Subject: Stackable battery module for home storage

Hello,

Our installers need battery storage that can grow with a household. We want a stackable LiFePO4 battery module, used one to four high with our 25 kg inverter on top. We plan 30,000 modules a year.

Each module should store at least 5.5 kWh and give or take 4.5 kW through a complete discharge at 25 °C. Less is acceptable in hotter weather. The inverter works at 380 to 450 V DC, draws up to 21 A from any stack, talks CAN, and has a dry contact as its battery switch. A stack must start with the grid down and no sun. We will shape the inverter's base to suit your module.

The cells are contracted: 3.2 V, 320 Ah, 5.65 kg, 173.9 x 71.7 mm and 204.6 mm high, with aluminium poles 123 mm apart on top. They want light pressure on their wide faces.

The module stands outdoors at a house wall, often below a bedroom window, so it must be silent. Allow for -15 to 50 °C, IP65, and charging after a frosty night. Limits are 750 mm wide, 320 mm deep, 360 mm of added height per module, and 65 kg. Two people carry it; if one slips, the other grip must hold it all. They should stack and connect four modules in fifteen minutes. No live part may be within a finger's reach. IEC 62619 and IEC 60664-1 apply.

We aim for a works cost of EUR 1,100, cells included. We are a light-alloy foundry with an electronics hall. The budget covers two large tools. Line staff may not work on live high-current circuits, so the main circuit must stay broken until the case is shut. A technician must later be able to isolate the cells with hand tools.

Regards,
Product management, home storage

The designer's answer:

**Where six cells can go**

One cell holds 3.2 V x 320 Ah = 1,024 Wh. Five miss 5.5 kWh, so I need six: 6,144 Wh, 19.2 V in series and 33.9 kg. That leaves about 31 kg for everything else.

Two rows of three would be 2 x 173.9 = 348 mm deep, over the 320 limit. Two layers of upright cells would be 409 mm high, over 360. One row across the width works: six cells and five gaps of 2.8 make 444 mm. With an end plate 26 thick at each end it is just under 500. The converter goes behind the row, which gives a case 670 wide, 322 high and 281 deep.

The pads between the cells start at 4 mm and are pressed to 2.8, a squeeze of 30%. That gives the light pressure and takes up cell tolerance. Two hard stainless straps, 19 x 0.8, hold the stack at its pressed length.

**From 19 volts to 400**

The inverter wants 380 to 450 V. One converter for the whole stack would need 21 A x 380 V / 19.2 V = 416 A, all of it through the topmost connector. A converter in each module brings that down to 21 A, so each gets its own, two-way and isolated, for 5 kW.

On the cell side, 5,000 W plus about 200 W of converter loss at 19.2 V is 271 A; I lay the path out for 280. The series busbars are aluminium like the poles, so they can be laser welded. At 40 x 3.04 mm they carry 2.3 A/mm2 in the full section, and a hump in each lets the cells swell. The bolted leads and bars are copper, 25 x 3.42, at 3.3 A/mm2 in the full section.

I split the current over two bridge boards, 140 A each, and two transformers. Two primary turns and 21 secondary turns, with the secondaries in series, give 19.2 x 21 / 2 x 2 = 403 V. On an ETD 59 core at 50 kHz the flux density is 19.2 / (4 x 50,000 x 2 x 368 mm2) = 0.13 T. A single turn would double it.

**Silent heat and a shut case**

A fan is out: it makes noise and needs an air path through an IP65 case. The converter's heat must leave through a wall. I could bolt an extruded heat sink to a sheet-metal box, but that adds parts and a sealed seam, and the box would still need wells, towers and pockets. With 30,000 a year, a foundry in the house and two large tools allowed, I choose two A380 die castings: a front shell 182 deep that carries cells and stack load, and a rear housing that carries the converter.

The rear wall is 4 mm thick, with fins 49 deep at a pitch of 15. The 22 fins that stand on it have 22 x 2 x 250 x 49 mm = 0.54 m2. The transformers are too deep for the space in front of that wall, so they sit in a small finned box over a window in it, potted to lead their heat out. The box is filled while it lies on its fins, before it is screwed to the housing.

The cells get no cooling plate; the cost aim decides that. Cells, fuse and bars lose about 240 W. Over the 68 minutes of a discharge, into 34 kg at about 1,050 J/kgK, that is a rise of 27 K with nothing lost to the case. From 25 °C the cells end near 52. Thermistors cut the power when they start warmer. For frost there is a 120 W mat on the stack; from -15 to 0 °C it needs about 75 minutes if no heat is lost on the way.

The two castings close metal to metal on sixteen M4 screws. A silicone ring 2.6 high lies in a groove 2.0 deep, a squeeze of 23%. It runs outside the screws, so these need sealing washers, and only 0.8 mm of metal is left between groove and screw hole.

If a cell vents, gas leaves through a relief vent with a bore of 8. Three mica sheets on the roof face the cells' vents, and a steel partition screens the 400 V parts. The two outermost vents reach 1.8 mm past the mica, so it has to be extended there before release.

**Stacking without cables**

Outside cables would mean several sealed plugs for each joint, and they eat into the fifteen minutes. Instead, a tower on top of each module enters a well in the one above, and its weight makes the connection. Two 5 mm guide pins, 40 apart, find funnels 9.4 wide in a plug that floats 1 mm each way. The earth pin is 12 long, the power pins 10 and the signal pins 8, so earth makes first and the enable signal breaks first. A 4 mm power pin carries 21 A at 2.2 A/mm2 even where it is drilled for its insulating tip. Each power pin stands in its own cavity, 9.2 across at the mouth.

Four signal contacts carry CAN and an enable loop. Each module feeds that loop with 0.1 mA from its own cells, so the inverter's dry contact can start a dead house.

At the brief's limits the lowest module bears 3 x 65 + 25 = 220 kg. I allow for one module more: 4 x 59 + 25 = 261 kg, or 2,600 N. With its own 59 kg the lowest module stands on two rubber feet of 50 x 138 at 0.23 MPa; pockets 3.5 deep in its top take the feet of the next. Ribs carry the load to the shell's face and on to the feet. The grips are cast cups behind windows in the shell's sides, so they add no width. One grip with the whole 65 kg sees 640 N; I set 1,200 N.

**Keeping the main circuit broken**

The power path crosses between the castings in a bay behind a small cover. The main fuse and the shunt bridge it, and both go in once the case is shut. As the case shuts, holes of 11 in the feed bars must find M8 studs blind. They have 1.5 mm of room each way, and I expect up to 1.3 of play, a thin margin to be proved on the first castings. Dowels at the right end plate and a moulded support near the bay keep it that low.

**Other pieces and the order of work**

Connector bodies, fuse holder, busbar carrier and bobbins are injection moulded in flame-retardant grades. Busbars come off progressive dies; pads and liners are die cut. Cells, fuses, contactor, vent, heater, transistors and screws are bought.

The stack is pressed, strapped and welded, then bolted into the shell with its fuse holder, leads and partition. The rear housing is filled separately: magnetics, connectors, bridge boards, bars, converter board, contactor. The case is closed crosswise. Then come shunt and fuse, cover, leak test through the vent hole, vent and caps.

**Against the brief**

- Energy: met, 6,144 Wh against 5,500.
- Light pressure on the cells: pads squeezed by 30%; to be tested.
- 4.5 kW through a discharge at 25 °C: laid out for 5 kW at 19.2 V; to be tested. With 200 W lost, 280 A gives 4.5 kW only down to 4,700 / 280 = 16.8 V, or 2.8 V a cell. The cells' voltage near empty decides whether the current path must be enlarged. A second hard discharge soon after will be cut back.
- 380 to 450 V, 21 A: laid out for that range, and the connectors for 25 A; to be tested. One module gives 12.5 A, so on a single one the inverter must be limited over CAN.
- CAN, battery switch and a start without grid or sun: provided for; to be tested.
- Size: met, 670 wide, 281 deep, 322.5 of added height, against 750, 320 and 360.
- Mass: not shown yet; I reckon with 59 kg against 65, and the first module has to be weighed.
- Silence: no fan, and switching at 50 kHz is above hearing, but the contactor clicks at start and stop; to be tested. The control keeps it closed at night, at 3 W, unless it trips or the battery is switched off.
- Climate, frost and IP65: to be tested. The seal holds only with the top connector covered.
- Stack load and single grip: to be tested at 2,600 and 1,200 N.
- Fifteen minutes: to be tested.
- Finger safety and both standards: to be tested.
- Two large tools: met for the casting dies. The main gasket's mould is as wide as the case too, though flat, the busbar carrier's takes a part 481 long, and the minus lead's die one of 540; whether the budget covers all three is not costed, and must be before release.
- Main circuit broken until the case is shut: met. But before that the busbars are welded and the leads bolted to live metal, at up to 19 V, and after it fuse and shunt are bolted to it too. The rule for line staff is missed there: these steps need trained people and insulated tools. A slipped tool could still short the cells ahead of the main fuse, so loose insulating caps belong to the tools for these steps. They cover all live metal within the tool's reach, the minus lead and the shunt too, except the joint being bolted, and each comes off only when the next piece would close it in. The technician needs the bay's caps as well.
- Isolation by hand tools: met for the main circuit, with six screws and two nuts. The cover faces the wall, so the module must be unstacked first. Missed for the auxiliary supply, which is fused at 10 A and stays live. The 10 A fuse must move into the bay, to come out with the main one. A finger-safe holder for it and the way of its leads have to be worked out. It must also go in before the main fuse, because the bridge boards' capacitors charge through it first.
- Cost: not costed; parts and hours have to be added up against EUR 1,100. Uncooled cells, cast-in fins and wells, and stamped busbars serve it.
- 30,000 a year: not shown; cycle times and die life are still to be worked out.

The model that follows doesn't yet have the 10 A fuse in the bay or the extended mica, and both hold up its release.

design.py (build123d, millimetres) builds the pieces and their assembly, and ends with product, the parts list, where each made piece names the folder of its shop programs. Its other words: bodies: what moves as one, the first standing still; joins: how the copies of a body hold; joints: a tree, each at 0 in the pose drawn; after: joints that move first; holds_by: the pair that keeps a setting, or hand, or load; stops: copies that meet at the end of a range; order: each copy with the way it comes from, and how far; show: about six seconds of the product at work; comes_out: pulls right out; in_place: wound, tied or threaded where it sits; carries: the load of its use; yearly: how many are made in a year; spec: the ratings, loads, sizes and flows of such a product; tools: tool points with their payload; harnesses: wires and cables with their ends, holds and runs, cut to length. Part 1 of 5:

FILE: design.py
"""Stackable LiFePO4 home battery module, 6,144 Wh, with a two-way converter to a 400 V bus."""

from collections import namedtuple
from functools import cache
from math import copysign, cos, radians, sin, tan

from build123d import *


def slope(degrees):
    return tan(radians(degrees))


SIDES = (-1, 1)
RIGHT, LEFT, REAR, FRONT, UP, DOWN = (1, 0, 0), (-1, 0, 0), (0, 1, 0), (0, -1, 0), (0, 0, 1), (0, 0, -1)

# Standard parts
THREAD_PITCH = {3: 0.5, 4: 0.7, 5: 0.8, 6: 1, 8: 1.25, 12: 1.5}
CLEARANCE, DRILL_POINT = {3: 3.4, 4: 4.5, 5: 5.5, 6: 6.6, 8: 9}, 118
PAN_HEADS = {3: (5.6, 2.4), 4: (8, 3.1), 5: (9.5, 3.7)}  # ISO 7045
HEXAGONS = {6: (10, 4), 8: (13, 5.3)}  # ISO 4017: across flats, head
NUT_H = 6.8  # ISO 4032, M8
FLANGE_NUT_H, NUT_FLANGE_D, NUT_FLANGE_T, NUT_CONE_H = 8, 17.9, 1.2, 2.3  # ISO 4161, M8
WASHERS = {4: (4.3, 9, 1), 5: (5.3, 11, 1.2), 6: (6.4, 14, 1.5), 8: (8.4, 18, 2)}  # DIN 6796, pressed flat: bore, outside, thickness
SEALING_WASHER, COVER_SPACER, CLAMP_SPACER = (4.1, 8, 1), (3.1, 6, 1.2), (4.3, 8, 10)  # bonded seal M4, DIN 988, round spacer M4
SUNK_HEAD_D, COVER_SCREW_L, POWER_BOLT_L, LUG_T = 6.72, 10, 16, 0.8

# Die castings and mouldings: fillets at the roots of ribs, at steps and between walls, and the stock on faces that are milled
ROOT_R, STEP_R, WALL_R, MOULDED_R, STOCK, EAR_DRAFT = 0.8, 1, 1.5, 0.5, 0.5, 1.2
SHARP = sin(radians(20))

# Case: x from the middle, y from the front face, z from the floor
WIDTH, HEIGHT, DEPTH, CORNER = 670, 322, 281, 30
BOTTOM = 4
TOP, MIDDLE = BOTTOM + HEIGHT, BOTTOM + HEIGHT / 2
SEAM = 182
SCREW_INSET, CASE_HOLE, CASE_CORE = 7, 4.8, 4.2
SCREW_X, CORNER_SCREW_X, SCREW_Z = (-199, -70, 70, 205), 304, (44, 136, 228)
TOP_SCREWS = [(x, TOP - SCREW_INSET) for x in (-CORNER_SCREW_X, *SCREW_X, CORNER_SCREW_X)]
BOTTOM_SCREWS = [(x, BOTTOM + SCREW_INSET) for x in SCREW_X]
SIDE_SCREWS = [(side * (WIDTH / 2 - SCREW_INSET), z) for side in SIDES for z in SCREW_Z]
CASE_SCREWS = TOP_SCREWS + BOTTOM_SCREWS + SIDE_SCREWS

# Front shell
SHELL_DRAFT, CAST_RIM = 0.5, SEAM + 0.35
BEVEL_DEPTH, FACE_INSET, FACE_CORNER, BEVEL_BLEND = 8, 16.5, 15, 1.5
SHELL_WALL, FACE_WALL, RIB_W, RIB_NOSE, BOSS_DRAFT = 4, 4, 6.8, 3.2, 2
LOAD_RIB_X, LOAD_RIB_T, LOAD_RIB_H, LOAD_RIB_END = (-262, -226, 226, 262), 4.6, 11, 170
HANGER_X, HANGER_Z, HANGER_RIB_W = LOAD_RIB_X[1:3], 311, 5.4  # two of the upper ribs carry the partition
MICA_W, MICA_L, MICA_T, MICA_X = 115, 150, 1, (-135, 0, 135)
FACE_RIB_X, FACE_RIB_Z, FACE_RIB_T, FACE_RIB_H = (-160, -96, -32, 32, 96, 160), 250, 2.5, 5
HANDLE_Z, HANDLE_FLOOR_ANGLE, HANDLE_LIP_R = (260.5, 305.5), 42, 8
HANDLE_Y = (16, 177)  # the hollow ends short of the seam, to leave the gasket its land
HANDLE_DEPTH, HANDLE_WALL, HANDLE_LAP, BOND_LINE = 40, 3, (12, 19), 0.1  # the flange laps below the hollow, and inward above it
HOOK_DEPTH, HOOK_H, BEAD_LAND, BEAD_W, BEAD_DEPTH = (11, 21), 5, 1, 2.5, 1  # the roof rises behind the grip; a groove holds the sealant
HANDLE_EAR, HANDLE_EAR_Y, HANDLE_EAR_T, HANDLE_EAR_R, HANDLE_EAR_L, HANDLE_SCREW_PITCH = (280, 294), 20, 4, 6, 68, 14
HANDLE_SLANT = 28  # the cup's die opens at this angle, to draw from behind the grip
HANDLE_SCREWS = [(HANDLE_EAR[0] + off * sin(radians(HANDLE_SLANT)), HANDLE_EAR[1] + off * cos(radians(HANDLE_SLANT))) for off in (-HANDLE_SCREW_PITCH / 2, HANDLE_SCREW_PITCH / 2)]
FOOT_X, FOOT_Y = 243, 96
POCKET_W, POCKET_L, POCKET_R, POCKET_DEPTH, POCKET_BLEND = 67, 156, 11, 3.5, 2.5
FOOT_W, FOOT_L, FOOT_R, FOOT_T = 50, 138, 6, 3
STACK_PITCH = TOP - POCKET_DEPTH
GROOVE_LAND, GROOVE_DEPTH, GROOVE_DRAFT, GASKET_W, GASKET_H, GASKET_R = 1.4, 2, 3, 1.6, 2.6, 0.55
MAIN_GROOVE_W, BOX_GROOVE_W = 25.4 * 3 / 32, 2.6  # the main groove is one cutter wide
PIP_PITCH, PIP_H, PIP_GRIP = 80, 1.2, 0.1

# Rear housing
FLANGE_Y, MAIN_FLANGE = SEAM + 4, (0, MIDDLE, WIDTH, HEIGHT, CORNER, MAIN_GROOVE_W)
CAST_SEAM = SEAM - STOCK
BODY_W, BODY_H, DRAFT, COLUMN_R, EDGE_R, BODY_ROOT_R, BASE_EDGE_R = 635, 292, 1.5, 15, 1, 1.2, 0.3
BODY_BOTTOM, BODY_TOP = MIDDLE - BODY_H / 2, MIDDLE + BODY_H / 2
BAY_X = (-209.5, 225.5)
BASE_Y, WALL = 232, 4  # the finned wall's outer face
INNER_Y = BASE_Y - WALL
FIN_FIRST, FIN_PITCH, FIN_COUNT, FIN_TIP, FIN_Z, FIN_R = 210, 15, 28, 1.8, (58, 308.5), (22, 10)  # the tips are flat
FIN_X = [FIN_FIRST - k * FIN_PITCH for k in range(FIN_COUNT)]
BOX_FINS, BOX_FIN_Z = range(13, 19), (61, 307.5)
EJECTOR_W, EJECTOR_H, EJECTOR_Z, EJECTOR_TURN = 4.4, 8.5, ((269.5, 163.5), (219.5, 113)), 14
RIDGE_Z, RIDGE_STEP, RIDGE_RAMP = ((110, 221), (130, 200.5)), 1.5, 5
WALL_PADS = [(1, 2, 228, 302, 2.5), (7, 10, 286, 302, 2.5), (8, 11, 171, 187, 2.5), (22, 23, 94, 120, RIDGE_STEP)]  # from fin, to fin, from z, to z, height
WALL_DIP, WALL_DIP_DEPTH = (0, 1, 184, 208), 1.5
DOME_H, DOME_R = 8, 2.5
BRACKET_X, BRACKET_Y, BRACKET_Z, BRACKET_END = 187.5, 251, (298, 306.5), 259
EARTH_HOLES = [(side * 309.5, 261) for side in SIDES]
PLINTH_X, PLINTH_PAD_Y, PLINTH_Y, PLINTH_WALL, PLINTH_STEP = (-295.5, 289), 195, 267, 2.5, 0.6
PLINTH_POCKET_Y, PLINTH_POCKET_DEPTH = 243.5, 15.5
PLINTH_RIM = 6  # where a plinth's hollow opens in the flange, this leaves the gasket's groove an inner wall of 2.2
SOLE_POCKET_Y, WELL_FRONT = 246.5, 195.5
CORING_W, CORING_Y, CORING_SLOT = 73, (267.5, 276), (-292.2, 4, 16.5)  # keep the walls round the left well thin
TOWER_Y, TOWER_ROOT_R, RIM_R = 220.5, 0.6, 0.4
PORT_X, PORT_W, PORT_D, PORT_H, PORT_R = -251, 67.5, 40, 32.5, 4.5
PORT_DRAFT, PORT_LEAD, PORT_LEAD_ANGLE, PORT_MOUTH = 2, 5, 15, (60.5, 33)
SPIGOT_X, SPIGOT_W, SPIGOT_D, SPIGOT_H, SPIGOT_R, SPIGOT_WALL = 257, 53.5, 39, 14, 12, 3
LOCK_Z, LOCK_HOLE = TOP + 7, 6
WELL_PLAY, WELL_TOP, WELL_ROOF, WELL_R = 0.75, 46.5, 4.5, 4
WELL_LEAD, LEAD_ANGLE, WELL_RIB_W, WELL_RIB_GAP = 2, 30, 5, 66.2
SPIGOT_WELL_TOP = TOP + SPIGOT_H + 1 - STACK_PITCH
SOCKET_WINDOW, PLUG_WINDOW = (30, 20), (36, 24)
SEAL_W, SEAL_D, SEAL_H = 73.5, 46, 5
CAP_W, CAP_D, CAP_T, CAP_TAB = 79, 52, 2.5, 9.5
COVER_X, COVER_W, COVER_H, COVER_T, COVER_R, COVER_GAP = 270.5, 85, 200, 3.04, 3, 0.3
COVER_HOLES = [(side * 36.5, z) for side in SIDES for z in (-91.5, 0, 91.5)]
COVER_SCREWS = [(COVER_X + u, MIDDLE + v) for u, v in COVER_HOLES]
HATCH_W, HATCH_H, HATCH_R = 60, 168, 6
FLAT_GASKET_T, FLAT_GASKET_GAP = 1.8, COVER_SPACER[2]
COVER_SEAT_Y, COVER_SEAT = DEPTH - COVER_T - FLAT_GASKET_GAP, (COVER_W + 2 * COVER_GAP, COVER_H + 2 * COVER_GAP, COVER_R + COVER_GAP)
VENT_Z, VENT_WELL_D, VENT_Y, VENT_AF, VENT_H = 281.5, 28, DEPTH - 7, 16, 5.5
VENT_THREAD, VENT_WALL, VENT_L, VENT_CORD, VENT_GAP, VENT_SPOT = 12, 6, 10, 1.5, 1.15, 22  # M12 x 1.5
VENT_BORE, VENT_PORT, VENT_CAP_T, MEMBRANE_T = 8, (5, 2.4), 1.8, 0.3
BOX_X, BOX_W, BOX_Z, BOX_BEVEL = -22.5, 77, (63.5, 284), (16, 5)
BOX_FLANGE_W, BOX_FLANGE_Z, BOX_FLANGE_T, BOX_FLANGE_R = 92, (59, 309), 4, 8
BOX_FLANGE = (BOX_X, sum(BOX_FLANGE_Z) / 2, BOX_FLANGE_W, BOX_FLANGE_Z[1] - BOX_FLANGE_Z[0], BOX_FLANGE_R, BOX_GROOVE_W)
BOX_Y, BOX_WALL, BOX_WINDOW, BOX_WINDOW_R, BOX_BOSS_Y = 271, 3, (64, 184), 11, 247
BOX_SEAT_Y, BOX_BOSS, BOSS_ROOT_R = BASE_Y + STOCK, 9.5, 0.6
BOX_SCREWS = [(BOX_X + 38, z) for z in (70, 141, 236, 280)] + [(BOX_X - 38, z) for z in (70, 236, 280)]

# Blind screw holes in the finned wall, each under a dome outside
BRIDGE_X, BRIDGE_Z = 95, (121, 234.5)
BRIDGE_HOLES = [(u * 36, v * 20.5) for u in SIDES for v in SIDES]
BRIDGE_SCREWS = [(BRIDGE_X + u, z + v) for z in BRIDGE_Z for u, v in BRIDGE_HOLES]
CLAMP_SCREWS = [(-97, 163), (-162, 163)]
SINK_SENSORS = [(82.5, 178), (97, 293.5)]
WALL_MOUNT, MIDDLE_POSTS = (44, 173), [(-80.5, 196.5), (-129, 133.5)]
DOMES = [(BRIDGE_SCREWS, 10), (CLAMP_SCREWS, 9), ([*SINK_SENSORS, WALL_MOUNT, *MIDDLE_POSTS], 7.5)]  # places, diameter

# Cell stack
CELL_L, CELL_T, CELL_H, POLE_PITCH, POLE_D, POLE_H = 173.9, 71.7, 204.6, 123, 16, 2.6  # prismatic 280 format
CELL_COUNT, CELL_VENT, POLE_COLLAR, CELL_GAP, CELL_PAD_T, FILM_T = 6, (16, 26), (24, 1.5), 2.8, 4, 0.5
CELL_PITCH = CELL_T + CELL_GAP
CELL_X = [(k - (CELL_COUNT - 1) / 2) * CELL_PITCH for k in range(CELL_COUNT)]
GAP_X = [x + CELL_PITCH / 2 for x in CELL_X[:-1]]
CELL_Y, CELL_Z = 94, 20
CELL_TOP, CELL_MIDDLE = CELL_Z + CELL_H, CELL_Z + CELL_H / 2
ROW_END = CELL_X[-1] + CELL_T / 2
PLATE_T, PLATE_WALL, PLATE_RIM, PLATE_RIB, PLATE_POCKETS, PLATE_GRID, PLATE_DRAFT = 26, 4, 4, 3, (4, 5), (41.5, 40), 1.2
PLATE_L, PLATE_FACE, SCREW_LINE, POCKET_REACH, LIFTING_HOLE = CELL_L + 2 * FILM_T, ROW_END + FILM_T, 7, 1.3, 10
PLATE_REAR, PLATE_X, PLATE_BACK = CELL_Y + PLATE_L / 2, PLATE_FACE + SCREW_LINE, PLATE_FACE + PLATE_T
EAR_REACH, EAR_OFFSET, EAR_W, EAR_T, EAR_R, EAR_STOCK, EAR_HOLE = 38, 2 * PLATE_GRID[1], 25, 5.5, 8, 0.3, 8.3
STACK_BOLTS = [(side * (PLATE_FACE + EAR_REACH), CELL_MIDDLE + up * EAR_OFFSET) for side in SIDES for up in SIDES]
STACK_BOSS_D, STACK_BOSS_Y, BOSS_MOUTH = 14, 27, (7.2, 5)
DOWEL_D, DOWEL_WALL, DOWEL_L, DOWEL_DEPTH, DOWEL_LEAD = 8, 0.75, 10, 5, (0.5, 1.5)  # ISO 13337, round an M6 bolt
DOWELS = [(x, z) for x, z in STACK_BOLTS if x > 0]  # at the end plate that carries the fuse holder; the left ears take up the stack's length
STRAP_W, STRAP_T, STRAP_OFFSET, STRAP_GUIDE = 19.05, 0.8, 57, (2.6, 5, 1.5)
STRAP_GAP, SPLICE_L, SPLICE_T = 2, 70, 0.91
FLOOR_PAD_W, FLOOR_PAD_L, FLOOR_PAD_T, FLOOR_PAD_X = 50, 140, 12, GAP_X[::2]
HEATER_W, HEATER_H, HEATER_T, HEATER_PATCH, HEATER_PATCH_X = 430, 80, 1.2, (16, 16, 4), -207

# Partition between cells and converter, on four standoffs of the left end plate and the lower two of the right one
STANDOFF_W, STANDOFF_Y, STANDOFF_Z = 7, PLATE_REAR + 2.5, [CELL_MIDDLE + k * PLATE_GRID[1] for k in (-2, -0.5, 0.5, 2)]
PARTITION_T, PARTITION_R, PARTITION_Z, PARTITION_LIP, PARTITION_EDGE = 1.52, 2, (28, 301), 8, 7.5
HANGER_W, HANGER_END, HEATER_NOTCH, HOLDER_NOTCH = 20, 5, (42, 26), (21, 96)
PARTITION_SCREWS = [*[(-PLATE_X, STANDOFF_Y, z) for z in STANDOFF_Z], *[(PLATE_X, STANDOFF_Y, z) for z in STANDOFF_Z[:2]]]
HANGER_SCREWS = [(x, LOAD_RIB_END, HANGER_Z) for x in HANGER_X]

# Busbars and their carrier, whose own sizes count from the middle of the cells' tops
BUSBAR_W, BUSBAR_T, BUSBAR_END, WELD_HOLE, BEND_R, BEND_K = 40, 3.04, 16, 6, 4, 0.43
HUMP_W, HUMP_H, HUMP_ANGLE, TAB_RISE, TAB_STEP = 10, 4, 30, 10, 15
POLE_TOP, POLE_Y = CELL_TOP + POLE_H, CELL_Y + POLE_PITCH / 2
BUSBARS = [(x, CELL_Y + SIDES[k % 2] * POLE_PITCH / 2) for k, x in enumerate(GAP_X)]
SEAT_Z = POLE_TOP + TAB_RISE
CARRIER_T, CARRIER_RIB_T, CARRIER_RIB_H, CHANNEL_W, CARRIER_END, CARRIER_HOLE = 2, 1.5, 11, 43, PLATE_X + 11, 5
CARRIER_SCREW_Y = (-PLATE_GRID[0], 0)
CARRIER_SCREWS = [(side * PLATE_X, y) for side in SIDES for y in CARRIER_SCREW_Y]
TRUNK_Y, TIE_X, TIE_BRIDGE = -27, [-ROW_END + 4, *GAP_X, ROW_END - 4], (12, 4, 5.5)
NUT_SEAT_WALL, NUT_PLAY, NUT_LEDGE, TAP_NOTCH = 2.1, 0.35, 0.7, 12
TAP_OFFSET, END_TAP_X, TAP_Y, TAP_Z = 20, CELL_X[-1] + 10, POLE_PITCH / 2 - 12, POLE_TOP + BUSBAR_T
TAPS = [(-END_TAP_X, 1), *[(x + TAP_OFFSET, SIDES[k % 2]) for k, x in enumerate(GAP_X)], (END_TAP_X, 1)]  # x, row
TAP_FUSE, SUPPLY_FUSE, FUSE_TAB_W, FUSE_TAB_T = (3.2, 10, 8), (7, 32, 12), 4, 0.3  # across, long, tab
SUPPLY_X, SUPPLY_Y, SUPPLY_Z = CELL_X[-1] - 13.5, 5, CELL_TOP + CARRIER_T + SUPPLY_FUSE[0] / 2
SENSED_CELLS, SENSOR_SIZE = (0, 2, 4), (6, 12, 4)
CELL_SENSORS = [CELL_X[k] + 24 for k in SENSED_CELLS]
BMS_W, BMS_H, BMS_POST, BMS_OFFSET = 130, 110, 34, 8
BMS_HOLES = [(u * 58, v * 38) for u in SIDES for v in SIDES]

# Copper bars and fuse bay
BAR_W, BAR_T, BAR_CORNER, FEED_HOLE, CLOSE_HOLE = 25, 3.42, 3, 11, 4.3
LEAD_Z, LEAD_Y = SEAT_Z + BUSBAR_T, CELL_Y + 26
PLUS_X, MINUS_X = COVER_X - 14.5, COVER_X + 14.5
FUSE_PITCH, BLADE_W, BLADE_T = 61, 20, 2  # strip fuse 61, M8
FUSE_Z = (MIDDLE - FUSE_PITCH / 2, MIDDLE + FUSE_PITCH / 2)
HOLDER_Y, HOLDER_W, HOLDER_H, HOLDER_WALL, HOLDER_FOOT, HOLDER_PAD = 236, 58, 94, 3, 4.5, 1.5
HOLDER_SCREW_Z, HOLDER_FOOT_W = STANDOFF_Z[2:], 26
HOLDER_GUSSETS, GUSSET_H, HOLDER_RIB_T, BARRIER_H = (-35, -5, 25), 18, 2.2, 20
FUSE_Y = HOLDER_Y + BAR_T
FUSE_STUDS = [(x, z) for x in (PLUS_X, MINUS_X) for z in FUSE_Z]
STUD_COLLAR, STUD_AF, STUD_HEAD, STUD_COVER, STUD_RUNOUT = 15, 16, 3.5, 1.5, 2.5
RISER_X, MINUS_FEED_Z, SHUNT_SOCKET = 235, 92, (6, 4.7, 9.5)
SUPPORT_X, SUPPORT_W, SUPPORT_L, SUPPORT_T, SUPPORT_CHEEK, SUPPORT_PLAY = 210, 16, 78, 3, (12, 2.2, 6), 0.25

# Converter
SINK_Y, THERMAL_PAD_T, THERMAL_GAP = INNER_Y - 1, 1, 0.8
BRIDGE_W, BRIDGE_H, BRIDGE_T, BANK_W, BOARD_T, POST_D = 90, 96, 2, 30, 1.6, 8
BRIDGE_Y = SINK_Y - THERMAL_GAP
TERMINAL_D, TERMINAL_H, TERMINAL_PEG, TERMINAL_THREAD = 12, 12, (7, 1.8), 9
TERMINAL_Y = BRIDGE_Y - BRIDGE_T - TERMINAL_H
PLUS_TERMINAL, MINUS_TERMINAL, AC_TERMINAL, AC_OFFSET = 23, -6, -33, 8
TERMINALS = [(PLUS_TERMINAL, 0), (MINUS_TERMINAL, 0), (AC_TERMINAL, -AC_OFFSET), (AC_TERMINAL, AC_OFFSET)]
SUPPORT_POST = (SUPPORT_X, TERMINAL_Y + SUPPORT_PLAY + SUPPORT_T, (MINUS_FEED_Z + FUSE_Z[0]) / 2)
CONVERTER_X, CONVERTER_Z, CONVERTER_W, CONVERTER_H, CONVERTER_Y = -135, 168, 138, 256, 213
CONVERTER_SCREWS = [(CONVERTER_X + u * 62, CONVERTER_Z + v * 121) for u in SIDES for v in SIDES] + MIDDLE_POSTS + [(CONVERTER_X - 62, z) for z in (158, 215)]
TO247_W, TO247_H, TO247_T, LEG_PITCH, LEG_OFFSET, LEG_HOLE = 15.9, 21, 5, 5.45, 15, 1.6  # TO-247
TRANSISTOR_OFFSET = 15.5
TRANSISTORS = [(x + side * TRANSISTOR_OFFSET, z) for x, z in CLAMP_SCREWS for side in SIDES]
CERAMIC_W, CERAMIC_H, CERAMIC_R, CERAMIC_T = 22, 28, 3.5, 1
CLAMP_W, CLAMP_T, CLAMP_R, CLAMP_CROWN, CLAMP_FOOT, CLAMP_PRELOAD, CLAMP_ACCESS = 13, 0.61, 2.5, 12, 5, 0.5, 10
NEST, NEST_SIZE = 0.6, (CERAMIC_W + 0.6, CERAMIC_H + 0.6, CERAMIC_R)
TRANSISTOR_Y = INNER_Y + NEST - CERAMIC_T
FRAME_X, FRAME_Z = (sum(places) / 2 for places in zip(*CLAMP_SCREWS))
FRAME_W, FRAME_V, FRAME_T, FRAME_PLAY = 118, (-14, 21), 1.8, 0.2
COMB_W, COMB_H, COMB_HOLE, LEG_NOTCH, CHEEK_L, CHEEK_H = 8.6, 12.5, 1.5, 3.6, 8, 11.5
CONTACTOR_AT, CONTACTOR_Y, CONTACTOR_SIZE, CONTACTOR_EARS, CONTACTOR_EAR_T, CONTACTOR_POLES = (-236, 200), 266, (33, 40, 44), 26, 4, 9
CONTACTOR_SCREWS = [(CONTACTOR_AT[0], CONTACTOR_AT[1] + side * CONTACTOR_EARS) for side in SIDES]
CONTACTOR_STUDS = [(CONTACTOR_AT[0], CONTACTOR_Y - CONTACTOR_SIZE[2], CONTACTOR_AT[1] + side * CONTACTOR_POLES) for side in SIDES]
EARTH_SCREWS, EARTH_Y = [(-299, 160), (-299, 200)], 265
BUS_POSTS, BUS_POST_AF, BUS_POST_H, BUS_POST_THREAD = [(-282, EARTH_Y, z) for z in (162, 208)], 15, 30, 10  # minus, plus
BUS_LUGS = ("below", "above", "tap")  # on each post, from its face outward
MOUNT_SIZE, MOUNT_FOOT, MOUNT_REACH = (9, 20, 6), 2, 9
GATE_MOUNT, BUS_MOUNTS, DATA_MOUNTS = (BOX_X, 216, 288), [(-269, 246, z) for z in (115, 255)], [(-253, 268, z) for z in (130, 240)]
POST_MOUNTS = [GATE_MOUNT, *BUS_MOUNTS, *DATA_MOUNTS]

# Magnetics
CORE_W, CORE_H, CORE_LEG, CORE_WINDOW_D, CORE_WINDOW_H, CORE_GAP = 59.8, 31, 21.65, 44.7, 22.1, 0.3  # ETD 59
BOBBIN_BORE, BOBBIN_WALL, BOBBIN_FLANGE, BOBBIN_L, LEAD_NOTCH = 22.4, 1.2, 43.2, 43.8, 12
SECONDARY_D, BARRIER_T, PRIMARY_D, MARGIN, WRAP_T = 33.8, 0.5, 42.9, 4, 0.15
PRIMARY_TURNS, SECONDARY_TURNS, CHOKE_TURNS, SWITCHING_HZ, STACK_VOLTS, PRIMARY_AMPS = 2, 21, 22, 50000, 19.2, 155
TAIL_D, TAIL_L, TAIL_ANGLE = 9, 22, 20
TAIL_LUG_L, TAIL_LUG_W = 24, 13
TAIL_LUG_HOLE = (TAIL_LUG_L - TAIL_LUG_W) / 2
TAIL_LUG_X = BRIDGE_X + AC_TERMINAL - TAIL_LUG_HOLE
BARRIER_L = BOBBIN_L - 2 * BOBBIN_WALL - 0.4
COIL_L = BARRIER_L - 2 * MARGIN
BED_Y, BED_SIZE, BED_SLOT = BOX_Y - BOX_WALL - THERMAL_PAD_T, (56, 176), (20, 56, 4)
CORE_Y, POTTING_Y = BED_Y - BOBBIN_FLANGE / 2, BASE_Y + 4
CHOKE_Z = sum(BRIDGE_Z) / 2
CHOKE_D, CHOKE_BORE, CHOKE_H, CHOKE_BUILD, CHOKE_GAP, CHOKE_START = 40, 24, 29, 4, 3, 15
CHOKE_Y = BED_Y - CHOKE_BUILD - CHOKE_H / 2
COLLAR_W, COLLAR_T, COLLAR_RISE = 19, 0.4, 2
FILTER_AT, FILTER_D, FILTER_BORE, FILTER_H, FILTER_R, FILTER_BASE = (-12, -88), 31, 19, 13, 1, (38, 38, 1.5, 10)  # on the converter board
FILTER_TURNS, FILTER_WIRE, FILTER_BUILD, FILTER_GAP, FILTER_HOLE = 9, 2.12, 2.5, 5, 2.4
FILTER_PINS = [((FILTER_D + FILTER_BUILD) / 2 * cos(angle), (FILTER_D + FILTER_BUILD) / 2 * sin(angle)) for angle in map(radians, (155, 25, -25, -155))]
FILTER_HOLES = [(FILTER_AT[0] + u, FILTER_AT[1] + v) for u, v in FILTER_PINS]

GUIDE_OFFSET, GUIDE_D, GUIDE_TIP = 20, 5, 32
GUIDES = [(side * GUIDE_OFFSET, 0) for side in SIDES]
GUIDE_AF, GUIDE_COLLAR, GUIDE_STUD, GUIDE_SHOULDER_D, GUIDE_RELIEF, GUIDE_TAPPED = 7, 4, 12, 5.5, (3.1, 1.4), 8.5
POWER_WAYS = [(-10.5, -4.5), (0, -4.5), (10.5, -4.5)]  # earth, minus, plus
SIGNAL_WAYS = [(x, 5.5) for x in (-10.5, -3.5, 3.5, 10.5)]
Way = namedtuple("Way", "pin barrel fingers bore depth slit split wire cup tube grip")
POWER_WAY, SIGNAL_WAY = Way(4, 5.9, 5, 3.7, 12.5, 0.6, 9, 3.6, 4.8, 8.6, 0.06), Way(1.5, 3.8, 2.4, 1.3, 12, 0.4, 11, 1.2, 2.6, 5.9, 0.04)
BAND_L, RELIEF_D, RELIEF_RAMP = 1.5, 4.15, 1  # a power socket touches its pin by a band at its mouth
CUP_L, SOCKET_CONTACT_L, PIN_BARREL_L, PIN_COLLAR = 7, 33, 22, 0.8
NOSE_H, NOSE_LIP, GRIP_L, TUBE_WEB, SOCKET_FLANGE = 23, 1.5, 3, 2.6, (57, 30, 3)
PIN_REACH, PIN_LEAD = 10, 2  # at full diameter; earth makes first and the signals last
TIP_L, TIP_PEG, TIP_PLAY = 3, (2, 4), 0.12  # the tip is bonded into its pin with epoxy
SOCKET_Z, GUIDE_SHOULDER_L = TOP + FLAT_GASKET_GAP, SOCKET_FLANGE[2] + FLAT_GASKET_GAP
SKIRT, SKIRT_R, SKIRT_WALL, SOCKET_RESIN = (29.2, 19, 11), 3, 1.1, 4
PLUG_FLANGE, PLUG_GAP, PLUG_GASKET_T = (62, 34, 4), 2, 3
SHROUD, SHROUD_WALL, SHROUD_H, DECK_T = (30.4, 19), 1.6, 15.5, 3
TUBE_PLAY, GUIDE_BOSS, GUIDE_BORE, GUIDE_FUNNEL = 0.3, 11, GUIDE_D + 0.6, 9.4
PLUG_Z, PLUG_DECK_Z = WELL_TOP - PLUG_GAP, SOCKET_Z + NOSE_H + PIN_COLLAR + 1 - STACK_PITCH
TIE_BLADE, TIE_SLOT, PLUG_RESIN = (25, 2.4, 41), (4, 12), 9
PIN_GROOVE, PIN_GROOVE_DEPTH = (6, 7.8), 0.35
PLUG_SCREWS, SHOULDER_D, FLOAT = [(-25, -11), (25, 11)], 5, 1
CAP_SKIRT, CAP_WALL, SEAL_GRIP, SEAL_LEAD = 9, 2.5, 0.5, 1.5

# Rows of holes: mouths, way in, diameter, depth
RIM_ROW = ([(x, SEAM, z) for x, z in CASE_SCREWS], FRONT, 4, 12)
CASE_HOLE_ROW = (RIM_ROW[0], REAR, CASE_HOLE, FLANGE_Y - SEAM)
SHELL_TAPPED = [
    ([(x, STACK_BOSS_Y - BOSS_MOUTH[1], z) for x, z in STACK_BOLTS], FRONT, 6, 15),
    ([(side * x, HANDLE_EAR_Y, z) for side in SIDES for x, z in HANDLE_SCREWS], FRONT, 4, 10),
    (HANGER_SCREWS, FRONT, 3, 10),
]
DOWEL_ROW = ([(x, STACK_BOSS_Y, z) for x, z in DOWELS], FRONT, DOWEL_D, DOWEL_DEPTH)
HANDLE_PLAIN = [([(x, HANDLE_EAR_Y, z) for x, z in HANDLE_SCREWS], REAR, CLEARANCE[4], HANDLE_EAR_T)]
BRACKET_ROW = ([(side * BRACKET_X, BRACKET_Y, BRACKET_Z[1]) for side in SIDES], DOWN, 4, BRACKET_Z[1] - BRACKET_Z[0])
LOCK_THREAD_ROW = ([(SPIGOT_X + SPIGOT_W / 2, TOWER_Y, LOCK_Z)], LEFT, 4, 8)
LOCK_HOLE_ROW = ([(PLINTH_X[1] + 2, TOWER_Y, LOCK_Z - STACK_PITCH)], LEFT, LOCK_HOLE, 8)
VENT_ROW = ([(COVER_X, VENT_Y, VENT_Z)], FRONT, VENT_THREAD, VENT_WALL)
COVER_ROW = ([(x, COVER_SEAT_Y, z) for x, z in COVER_SCREWS], FRONT, 3, 7)
BOX_HOLE_ROW = ([(x, BOX_SEAT_Y, z) for x, z in BOX_SCREWS], FRONT, CLEARANCE[4], BOX_SEAT_Y - INNER_Y)
WALL_TAPPED = [
    ([(x, CONVERTER_Y, z) for x, z in CONVERTER_SCREWS], REAR, 3, 8),
    ([GATE_MOUNT], REAR, 3, 8),
    ([(x, INNER_Y, z) for x, z in (*SINK_SENSORS, WALL_MOUNT)], REAR, 3, 8),
    ([(x, BRIDGE_Y, z) for x, z in BRIDGE_SCREWS], REAR, 4, 9.5),
    ([SUPPORT_POST], REAR, 4, 10),
    ([(x, INNER_Y, z) for x, z in CLAMP_SCREWS], REAR, 4, 8.5),
]
COLUMN_TAPPED = [
    ([(x, y, BODY_TOP - (y - 2 - FLANGE_Y) * slope(DRAFT)) for x, y in EARTH_HOLES], DOWN, 4, 8),
    ([(PORT_X + u, TOWER_Y, TOP) for u, _ in GUIDES], DOWN, 4, GUIDE_TAPPED),
    ([(PORT_X + u, TOWER_Y + v, WELL_TOP) for u, v in PLUG_SCREWS], UP, 4, 9.5),
    (BUS_MOUNTS + DATA_MOUNTS, REAR, 3, 8),
    ([(x, CONTACTOR_Y, z) for x, z in CONTACTOR_SCREWS], REAR, 4, 9.5),
    ([*[(x, EARTH_Y, z) for x, z in EARTH_SCREWS], *BUS_POSTS], REAR, 5, 11),
]
BOX_TAPPED = [([(x, BOX_SEAT_Y, z) for x, z in BOX_SCREWS], REAR, 4, 9.5)]


def seat(at, way):
    """The plane through a point that faces one way."""
    return Plane(at, x_dir=REAR if way[0] else RIGHT, z_dir=way)


def facing(y):
    """The plane at depth y, seen from the front."""
    return seat((0, y, 0), FRONT)


def oblong(w, h, r=0):
    with BuildSketch(mode=Mode.PRIVATE) as outline:
        RectangleRounded(w, h, r) if r else Rectangle(w, h)
    return outline.sketch


def drafted(outline, plane, depth, angle=0, end_r=0):
    """An outline, laid on a plane and extruded; it narrows by the angle, and the edges of its far end are rounded."""
    with BuildPart(mode=Mode.PRIVATE) as feature:
        extrude(outline, depth, dir=UP)
        if angle:
            draft(feature.faces().sort_by(Axis.Z)[1:-1], Plane.XY, angle)
        if end_r:
            fillet(feature.faces().sort_by(Axis.Z)[-1].edges(), end_r)
    return plane.location * feature.solid()


def pad(at, way, w, h, depth, r=0, draft=0, end_r=0):
    return drafted(oblong(w, h, r), seat(at, way), depth, draft, end_r)


def rod(at, way, d, depth, draft=0, end_r=0):
    """A round feature; it narrows by the draft, or widens if that is negative."""
    plane = seat(at, way)
    feature = Solid.make_cone(d / 2, d / 2 - depth * slope(draft), depth, plane) if draft else Solid.make_cylinder(d / 2, depth, plane)
    return feature.fillet(end_r, feature.edges().sort_by(Axis(at, way))[-1:]) if end_r else feature


def span(xs, ys, zs):
    """The block between two values of x, of y and of z."""
    return Solid.make_box(*(abs(b - a) for a, b in (xs, ys, zs)), Plane((min(xs), min(ys), min(zs))))


def rib(xs, ys, zs, r=0, draft=DRAFT, end_r=0):
    """A drafted block whose root, at the first y, spans xs and zs."""
    return pad((sum(xs) / 2, ys[0], sum(zs) / 2), REAR if ys[1] > ys[0] else FRONT, abs(xs[1] - xs[0]), abs(zs[1] - zs[0]), abs(ys[1] - ys[0]), r, draft, end_r)


def corners(part, hollow=True, among=None):
    """The sharp edges of a piece: its inside corners, or its outside ones."""
    sides = {edge: [] for edge in among or part.edges()}
    for face in part.faces():
        for edge in face.edges():
            if edge in sides:
                sides[edge].append((face.normal_at(edge @ 0.5), edge % 0.5))
    turns = {edge: faces[0][0].cross(faces[-1][0]).dot(faces[0][1]) for edge, faces in sides.items()}
    return ShapeList(edge for edge in part.edges() if (-1 if hollow else 1) * turns.get(edge, 0) > SHARP)


def blend(features, r=ROOT_R, mode=Mode.ADD, by=fillet):
    """Adds features to the piece in hand, or takes them from its hollow, with a fillet or a chamfer at their roots."""
    add(features, mode=mode)
    by(corners(Compound(solids()), mode == Mode.ADD, edges(Select.LAST)), r)


def at_depth(*ys):
    """Picks the edges that lie at one of these depths."""
    return lambda edge: any(all(abs((edge @ along).Y - y) < 0.01 for along in (0, 0.5, 1)) for y in ys)


def ear(plane, t, w, length, r):
    """A cast lug that is t thick at its rounded end."""
    with BuildPart(mode=Mode.PRIVATE) as lug:
        add(pad((0, 0, 0), UP, t + 2 * length * slope(EAR_DRAFT), w, length, draft=EAR_DRAFT))
        fillet(lug.edges().filter_by(Axis.X).group_by(Axis.Z)[-1], r)
    return plane.location * lug.solid()


def about(middle, size):
    return middle - size / 2, middle + size / 2


def bores(rows):
    return [rod(mouth, way, d, depth) for mouths, way, d, depth in rows for mouth in mouths]


def band(outline, start, width):
    """The strip that runs round an outline, from start outside it."""
    with BuildSketch(mode=Mode.PRIVATE) as strip:
        add(Face(outline.face().outer_wire().offset_2d(start + width)))
        add(Face(outline.face().outer_wire().offset_2d(start)) if start else outline, mode=Mode.SUBTRACT)
    return strip.sketch


# Front shell, handles and feet

def tub(inset, face_y, r=0):
    """The shell's bevelled form, set in from the outside; r rounds both edges of the bevel."""
    lean = inset + (SEAM - BEVEL_DEPTH - face_y) * slope(SHELL_DRAFT)
    with BuildPart(mode=Mode.PRIVATE) as form:
        for y, off, corner in ((face_y + BEVEL_DEPTH, lean, CORNER - lean), (face_y, FACE_INSET + inset / 4, FACE_CORNER)):
            with BuildSketch(seat((0, y, MIDDLE), FRONT)):
                RectangleRounded(WIDTH - 2 * off, HEIGHT - 2 * off, corner)
        loft(ruled=True)
        add(pad((0, face_y + BEVEL_DEPTH, MIDDLE), REAR, WIDTH - 2 * lean, HEIGHT - 2 * lean, CAST_RIM - BEVEL_DEPTH - face_y, CORNER - lean, -SHELL_DRAFT))
        if r:
            fillet(form.edges().filter_by(at_depth(face_y, face_y + BEVEL_DEPTH)), r)
    return form.part


def shell_wall(inset, end=SEAM):
    """The room within the shell's four walls, set in from them, up to the depth end."""
    off = SHELL_WALL + inset - (end - SEAM) * slope(SHELL_DRAFT)
    return pad((0, end, MIDDLE), FRONT, WIDTH - 2 * off, HEIGHT - 2 * off, end, CORNER - off, SHELL_DRAFT)


def screw_rib(x, z):
    """It carries a case screw's thread, and runs down the nearest wall to the face."""
    out = Vector(copysign(1, x), 0, 0) if (x, z) in SIDE_SCREWS else Vector(0, 0, copysign(1, z - MIDDLE))
    return pad(Vector(x, CAST_RIM, z) + out * RIB_W / 2, FRONT, RIB_W * (1 + abs(out.X)), RIB_W * (1 + abs(out.Z)), SEAM, RIB_NOSE, -SHELL_DRAFT)


@cache
def shell_room():
    with BuildPart(mode=Mode.PRIVATE) as room:
        add(tub(SHELL_WALL, FACE_WALL, 2 * WALL_R))
        # the wall steps in under each top pocket; ribs carry the stack's weight to the face, and from there to the feet
        for features, r in (([rib(about(side * FOOT_X, POCKET_W + 3), (0, SEAM + 1), (STACK_PITCH - SHELL_WALL, TOP + 5), STEP_R + WALL_R, SHELL_DRAFT) for side in SIDES], STEP_R),
                            ([screw_rib(x, z) for x, z in CASE_SCREWS], ROOT_R)):
            add(features, mode=Mode.SUBTRACT)
            fillet(corners(room.part, hollow=False).filter_by(at_depth(CAST_RIM), reverse=True), r)
        blend([*[rib(about(x, LOAD_RIB_T), (0, LOAD_RIB_END), about(z, 2 * LOAD_RIB_H), draft=SHELL_DRAFT)
                 for x in LOAD_RIB_X for z in (BOTTOM, STACK_PITCH) if z == BOTTOM or x not in HANGER_X],
               *[rib(about(x, HANGER_RIB_W), (LOAD_RIB_END, 0), (HANGER_Z - HANGER_RIB_W / 2, TOP + RIB_W), 2.5, -SHELL_DRAFT) for x in HANGER_X]], mode=Mode.SUBTRACT)
        blend([rib(about(x, FACE_RIB_T), (FACE_WALL, FACE_WALL + FACE_RIB_H), (FACE_RIB_Z, TOP), draft=3) for x in FACE_RIB_X], mode=Mode.SUBTRACT)
        # bosses for the cell stack and the handles
        blend([*[rod((x, STACK_BOSS_Y, z), FRONT, STACK_BOSS_D, STACK_BOSS_Y, -BOSS_DRAFT) for x, z in STACK_BOLTS],
               *[rod((side * x, HANDLE_EAR_Y, z), FRONT, POST_D + 1, HANDLE_EAR_Y, -BOSS_DRAFT) for side in SIDES for x, z in HANDLE_SCREWS]], WALL_R, Mode.SUBTRACT)
        blend([rib(about(x, FACE_WALL), (FACE_WALL, STACK_BOSS_Y - 5), about(z, 2.2 * STACK_BOSS_D), draft=BOSS_DRAFT) for x, z in STACK_BOLTS], mode=Mode.SUBTRACT)
        add([rod((x, STACK_BOSS_Y, z), FRONT, *BOSS_MOUTH, BOSS_DRAFT) for x, z in STACK_BOLTS])
    return room.part


def handle_pocket(wall=0):
    """The right handle's hollow, whose roof rises behind the grip for the fingers to hook into, or the cup round it."""
    back = (HANDLE_DEPTH + wall, HOOK_H)
    with BuildPart(mode=Mode.PRIVATE) as pocket:
        for depth, rise in ((-1, HOOK_H), back) if wall else ((-1, 0), *zip(HOOK_DEPTH, (0, HOOK_H)), back):
            lean = depth * slope(DRAFT) - wall
            floor, roof = HANDLE_Z[0] + depth * slope(HANDLE_FLOOR_ANGLE) - wall / cos(radians(HANDLE_FLOOR_ANGLE)), HANDLE_Z[1] + rise - lean
            with BuildSketch(seat((WIDTH / 2 - depth, sum(HANDLE_Y) / 2, (floor + roof) / 2), RIGHT)):
                RectangleRounded(HANDLE_Y[1] - HANDLE_Y[0] - 2 * lean, roof - floor, WALL_R + wall)
        loft(ruled=True)
        fillet(pocket.faces().sort_by(Axis.X)[0].edges(), ROOT_R + wall / 2)
    return pocket.part


def handle_lip():
    """What is taken off where the floor of the right handle's hollow meets the shell's side."""
    leg, fall = HANDLE_LIP_R / 2, HANDLE_FLOOR_ANGLE + 1
    with BuildPart(mode=Mode.PRIVATE) as lip:
        for y in HANDLE_Y:
            lean = (SEAM - y) * slope(SHELL_DRAFT)
            with BuildSketch(seat((WIDTH / 2 - lean, y, HANDLE_Z[0] + lean * slope(HANDLE_FLOOR_ANGLE)), FRONT)) as section:
                Polygon((0, 0), (leg * slope(1), -leg), (leg, leg), (-leg * cos(radians(fall)), leg * sin(radians(fall))), align=None)
                fillet(section.vertices().sort_by_distance((0, 0))[0], HANDLE_LIP_R)
        loft(ruled=True)
    return lip.part


@cache
def shell_casting():
    with BuildPart(mode=Mode.PRIVATE) as shell:
        add(tub(0, 0, BEVEL_BLEND))
        blend([pad((side * FOOT_X, FOOT_Y, BOTTOM + 2), DOWN, FOOT_W + 3, FOOT_L + 3, BOTTOM + 2 - FOOT_T, FOOT_R + 1.5, 10) for side in SIDES])
        add([pad((side * FOOT_X, FOOT_Y, TOP), DOWN, POCKET_W, POCKET_L, POCKET_DEPTH, POCKET_R, 45, POCKET_BLEND) for side in SIDES], mode=Mode.SUBTRACT)
        fillet(shell.edges(Select.NEW), POCKET_BLEND)
        add(shell_room(), mode=Mode.SUBTRACT)
        for hollow in (handle_pocket(), handle_lip()):
            add([hollow, hollow.mirror(Plane.YZ)], mode=Mode.SUBTRACT)
    return shell.part

def make_front_shell():
    with BuildPart() as shell:
        add(shell_casting())
        split(bisect_by=facing(SEAM))
        add(bores([RIM_ROW, *SHELL_TAPPED, DOWEL_ROW]), mode=Mode.SUBTRACT)
        add([rod((x, STACK_BOSS_Y - DOWEL_DEPTH, z), FRONT, DOWEL_D, DOWEL_D / 4, DRILL_POINT / 2) for x, z in DOWELS], mode=Mode.SUBTRACT)
    return shell.part


def bead_groove():
    """It runs round the window, and keeps an unbroken bead of elastic sealant between the two cast faces. All its flanks have draft along the die's slant."""
    wall, long, sill = WIDTH / 2 - SHELL_WALL, HANDLE_Y[1] - HANDLE_Y[0] + 2 * BEAD_LAND, HANDLE_Z[0] + SHELL_WALL * slope(HANDLE_FLOOR_ANGLE) - BEAD_LAND
    flank = lambda z: Plane((wall, 0, z), z_dir=Vector(UP).rotate(Axis.Y, HANDLE_SLANT + DRAFT))
    block = lambda w, zs, lean: pad((wall, sum(HANDLE_Y) / 2, sum(zs) / 2), LEFT, w, zs[1] - zs[0], HANDLE_DEPTH, draft=lean)
    with BuildPart(mode=Mode.PRIVATE) as channel:
        add(block(long + 2 * BEAD_W, (0, HANDLE_Z[1] + HOOK_H), GROOVE_DRAFT).split(flank(sill - BEAD_W)))
        add(block(long, (sill, TOP), -GROOVE_DRAFT).split(flank(HANDLE_Z[1]), Keep.BOTTOM), mode=Mode.SUBTRACT)
        add(shell_wall(BOND_LINE + BEAD_DEPTH), mode=Mode.SUBTRACT)
    return channel.part


@cache
def handle_casting():
    """A cup behind the shell's window; its flange is bonded to the wall and its ear screwed to the face."""
    middle, long = sum(HANDLE_Y) / 2, HANDLE_Y[1] - HANDLE_Y[0] + 2 * (HANDLE_WALL + WALL_R)
    low, high = HANDLE_Z[0] - HANDLE_LAP[0], TOP
    ear_plane = Plane((HANDLE_EAR[0], HANDLE_EAR_Y + HANDLE_EAR_T / 2, HANDLE_EAR[1]), x_dir=REAR, z_dir=Vector(LEFT).rotate(Axis.Y, HANDLE_SLANT))
    with BuildPart(mode=Mode.PRIVATE) as cup:
        add(pad((WIDTH / 2, middle, (low + high) / 2), LEFT, long, high - low, HANDLE_LAP[1]))
        add(shell_wall(HANDLE_WALL), mode=Mode.SUBTRACT)
        add(handle_pocket(HANDLE_WALL))
        add(ear(ear_plane.offset(HANDLE_EAR_R - HANDLE_EAR_L), HANDLE_EAR_T - 2 * (HANDLE_EAR_R + 3) * slope(EAR_DRAFT), HANDLE_SCREW_PITCH + 2 * HANDLE_EAR_R,
                HANDLE_EAR_L, HANDLE_EAR_R - 1))
        add(tub(SHELL_WALL + BOND_LINE, FACE_WALL + BOND_LINE, 2 * WALL_R), mode=Mode.INTERSECT)
        fillet(corners(cup.part), ROOT_R)
        add([handle_pocket(), bead_groove()], mode=Mode.SUBTRACT)
    return cup.part


def make_right_handle():
    with BuildPart() as cup:
        add(handle_casting())
        add(bores(HANDLE_PLAIN), mode=Mode.SUBTRACT)
    return cup.part


def make_left_handle():
    with BuildPart() as cup:
        mirror(make_right_handle(), Plane.YZ)
    return cup.part


def cut_sheet(w, h, t, r=0, holes=(), hole_d=0, window=None):
    """A flat piece with round holes and a window (width, height, corner)."""
    with BuildPart() as sheet:
        with BuildSketch():
            add(oblong(w, h, r))
            if holes:
                with Locations(*holes):
                    Circle(hole_d / 2, mode=Mode.SUBTRACT)
            if window:
                RectangleRounded(*window, mode=Mode.SUBTRACT)
        extrude(amount=t)
    return sheet.part


def make_foot():
    return cut_sheet(FOOT_W, FOOT_L, FOOT_T, FOOT_R)


def make_flame_barrier():
    """It lines the roof between two screw ribs, where the jet from a cell's vent would strike."""
    return cut_sheet(MICA_W, MICA_L, MICA_T, 5)


# Rear housing

def bay_side(column, y):
    """Where the left (0) or right (1) column meets the finned bay."""
    return BAY_X[column] + SIDES[column] * (y - PLINTH_Y) * slope(DRAFT)


def plinth_span(column, y, inset=0):
    left, right = sorted((bay_side(column, y), PLINTH_X[column] - SIDES[column] * (y - PLINTH_Y) * slope(DRAFT)))
    return left + inset, right - inset


def housing_body(wall, start):
    """Two columns and the low bay between them, or the room inside."""
    lean = 2 * (wall + (start - FLANGE_Y) * slope(DRAFT))
    with BuildPart(mode=Mode.PRIVATE) as body:
        add(pad((0, start, MIDDLE), REAR, BODY_W - lean, BODY_H - lean, DEPTH - wall - start, draft=DRAFT))
        fillet(body.edges().filter_by(Axis.X).group_by(Axis.Y)[-1], COLUMN_R - wall)
        with BuildSketch():
            Polygon(*[(bay_side(column, y) + SIDES[column] * wall, y) for column, y in ((0, BASE_Y - wall), (1, BASE_Y - wall), (1, DEPTH), (0, DEPTH))], align=None)
        extrude(amount=TOP, mode=Mode.SUBTRACT)
        fillet(body.edges().filter_by(lambda edge: abs(edge.center().X) > BODY_W / 2 - 2 * WALL and edge.center().Y > start + 1), EDGE_R + wall / 4)
    return body.part


@cache
def fin(zs, ejectors=()):
    lean = 2 * (DEPTH - BASE_Y) * slope(DRAFT)
    with BuildPart(mode=Mode.PRIVATE) as blade:
        add(rib(about(0, FIN_TIP + lean), (BASE_Y, DEPTH), zs))
        for end, r in zip((0, -1), FIN_R):
            fillet(blade.edges().filter_by(Axis.X).group_by(Axis.Y)[-1].sort_by(Axis.Z)[end], r)
        if ejectors:
            blend([pad((0, BASE_Y, z), REAR, EJECTOR_W + lean, EJECTOR_H + lean, DEPTH - BASE_Y, draft=DRAFT) for z in ejectors], STEP_R)
    return blade.part


def fins(numbers, zs):
    """Fins with their ejector pads, which alternate from both ends of the bay."""
    return [Pos(FIN_X[k], 0, 0) * fin(zs, EJECTOR_Z[k % 2] * (k <= EJECTOR_TURN) + EJECTOR_Z[1 - k % 2] * (k >= EJECTOR_TURN)) for k in numbers]


def dome(x, z, d):
    """The cap over a blind hole; beside a fin, it runs into that fin."""
    webs = [fin_x for fin_x in FIN_X if FIN_TIP < abs(fin_x - x) < d / 2 + 2 * FIN_TIP]
    left, right = min([x, *webs]), max([x, *webs])
    with BuildSketch(mode=Mode.PRIVATE) as outline:
        SlotCenterToCenter(right - left, d) if webs else Circle(d / 2)
    with BuildPart(mode=Mode.PRIVATE) as cap:
        add(drafted(outline.sketch, seat(((left + right) / 2, BASE_Y, z), REAR), DOME_H, 3, DOME_R))
        for fin_x in webs:
            split(bisect_by=seat((fin_x, 0, 0), (copysign(1, x - fin_x), 0, 0)))
    return cap.part


def swell(xs, zs, y, h, ramp):
    """A raised band across the finned wall."""
    (low, high), foot = zs, STEP_R + 0.2
    with BuildPart(mode=Mode.PRIVATE) as step:
        with BuildSketch(Plane.YZ.offset(min(xs))) as section:
            Polygon((y - 1, low - foot), (y, low - foot), (y, low), (y + h, low + ramp), (y + h, high - ramp), (y, high), (y, high + foot), (y - 1, high + foot), align=None)
            fillet(section.vertices().sort_by(Axis.Y)[2:-2], STEP_R)
        extrude(amount=abs(xs[1] - xs[0]))
    return step.part


@cache
def wall_relief():
    """The bay's outer skin, with its ridges and pads and the two lugs for wall brackets."""
    reach = BRACKET_END - BASE_Y
    with BuildPart(mode=Mode.PRIVATE) as skin:
        add(span((BAY_X[0] - 1, BAY_X[1]), (BASE_Y - 1, BASE_Y), (FIN_Z[0] - 1, FIN_Z[1] + ROOT_R + 0.1)))
        add([swell((BAY_X[0] - 1, FIN_X[BOX_FINS.stop]), zs, BASE_Y + k * RIDGE_STEP, RIDGE_STEP, RIDGE_RAMP) for k, zs in enumerate(RIDGE_Z)])
        add([swell((FIN_X[first], FIN_X[last]), zs, BASE_Y, h, STEP_R) for first, last, *zs, h in WALL_PADS])
        add([swell(about(side * BRACKET_X, FIN_PITCH), BRACKET_Z, BASE_Y, reach, reach * slope(DRAFT)) for side in SIDES])
        fillet(corners(skin.part).filter_by(Axis.X), STEP_R)
    return skin.part


def rooted_fin(k):
    """A fin on its strip of the wall; the last strip runs on to the column."""
    left, right = about(FIN_X[k], FIN_PITCH)
    with BuildPart(mode=Mode.PRIVATE) as strip:
        add(wall_relief() & span((left if k < FIN_COUNT - 1 else -WIDTH, right), (0, DEPTH), (0, TOP)))
        blend(Pos(FIN_X[k], 0, 0) * fin(FIN_Z))
        add(fins([k], FIN_Z))
    return strip.part


def finned_wall():
    with BuildPart(mode=Mode.PRIVATE) as wall:
        add([rooted_fin(k) for k in range(FIN_COUNT) if k not in BOX_FINS])
        add([dome(x, z, d) for places, d in DOMES for x, z in places])
    return wall.part


def posts(places, d, draft=BOSS_DRAFT):
    """Screw posts inside the housing, by the places of their tops."""
    return [rod(top, REAR, d, (BASE_Y if top[0] > BAY_X[0] else DEPTH) - top[1], -draft) for top in places]
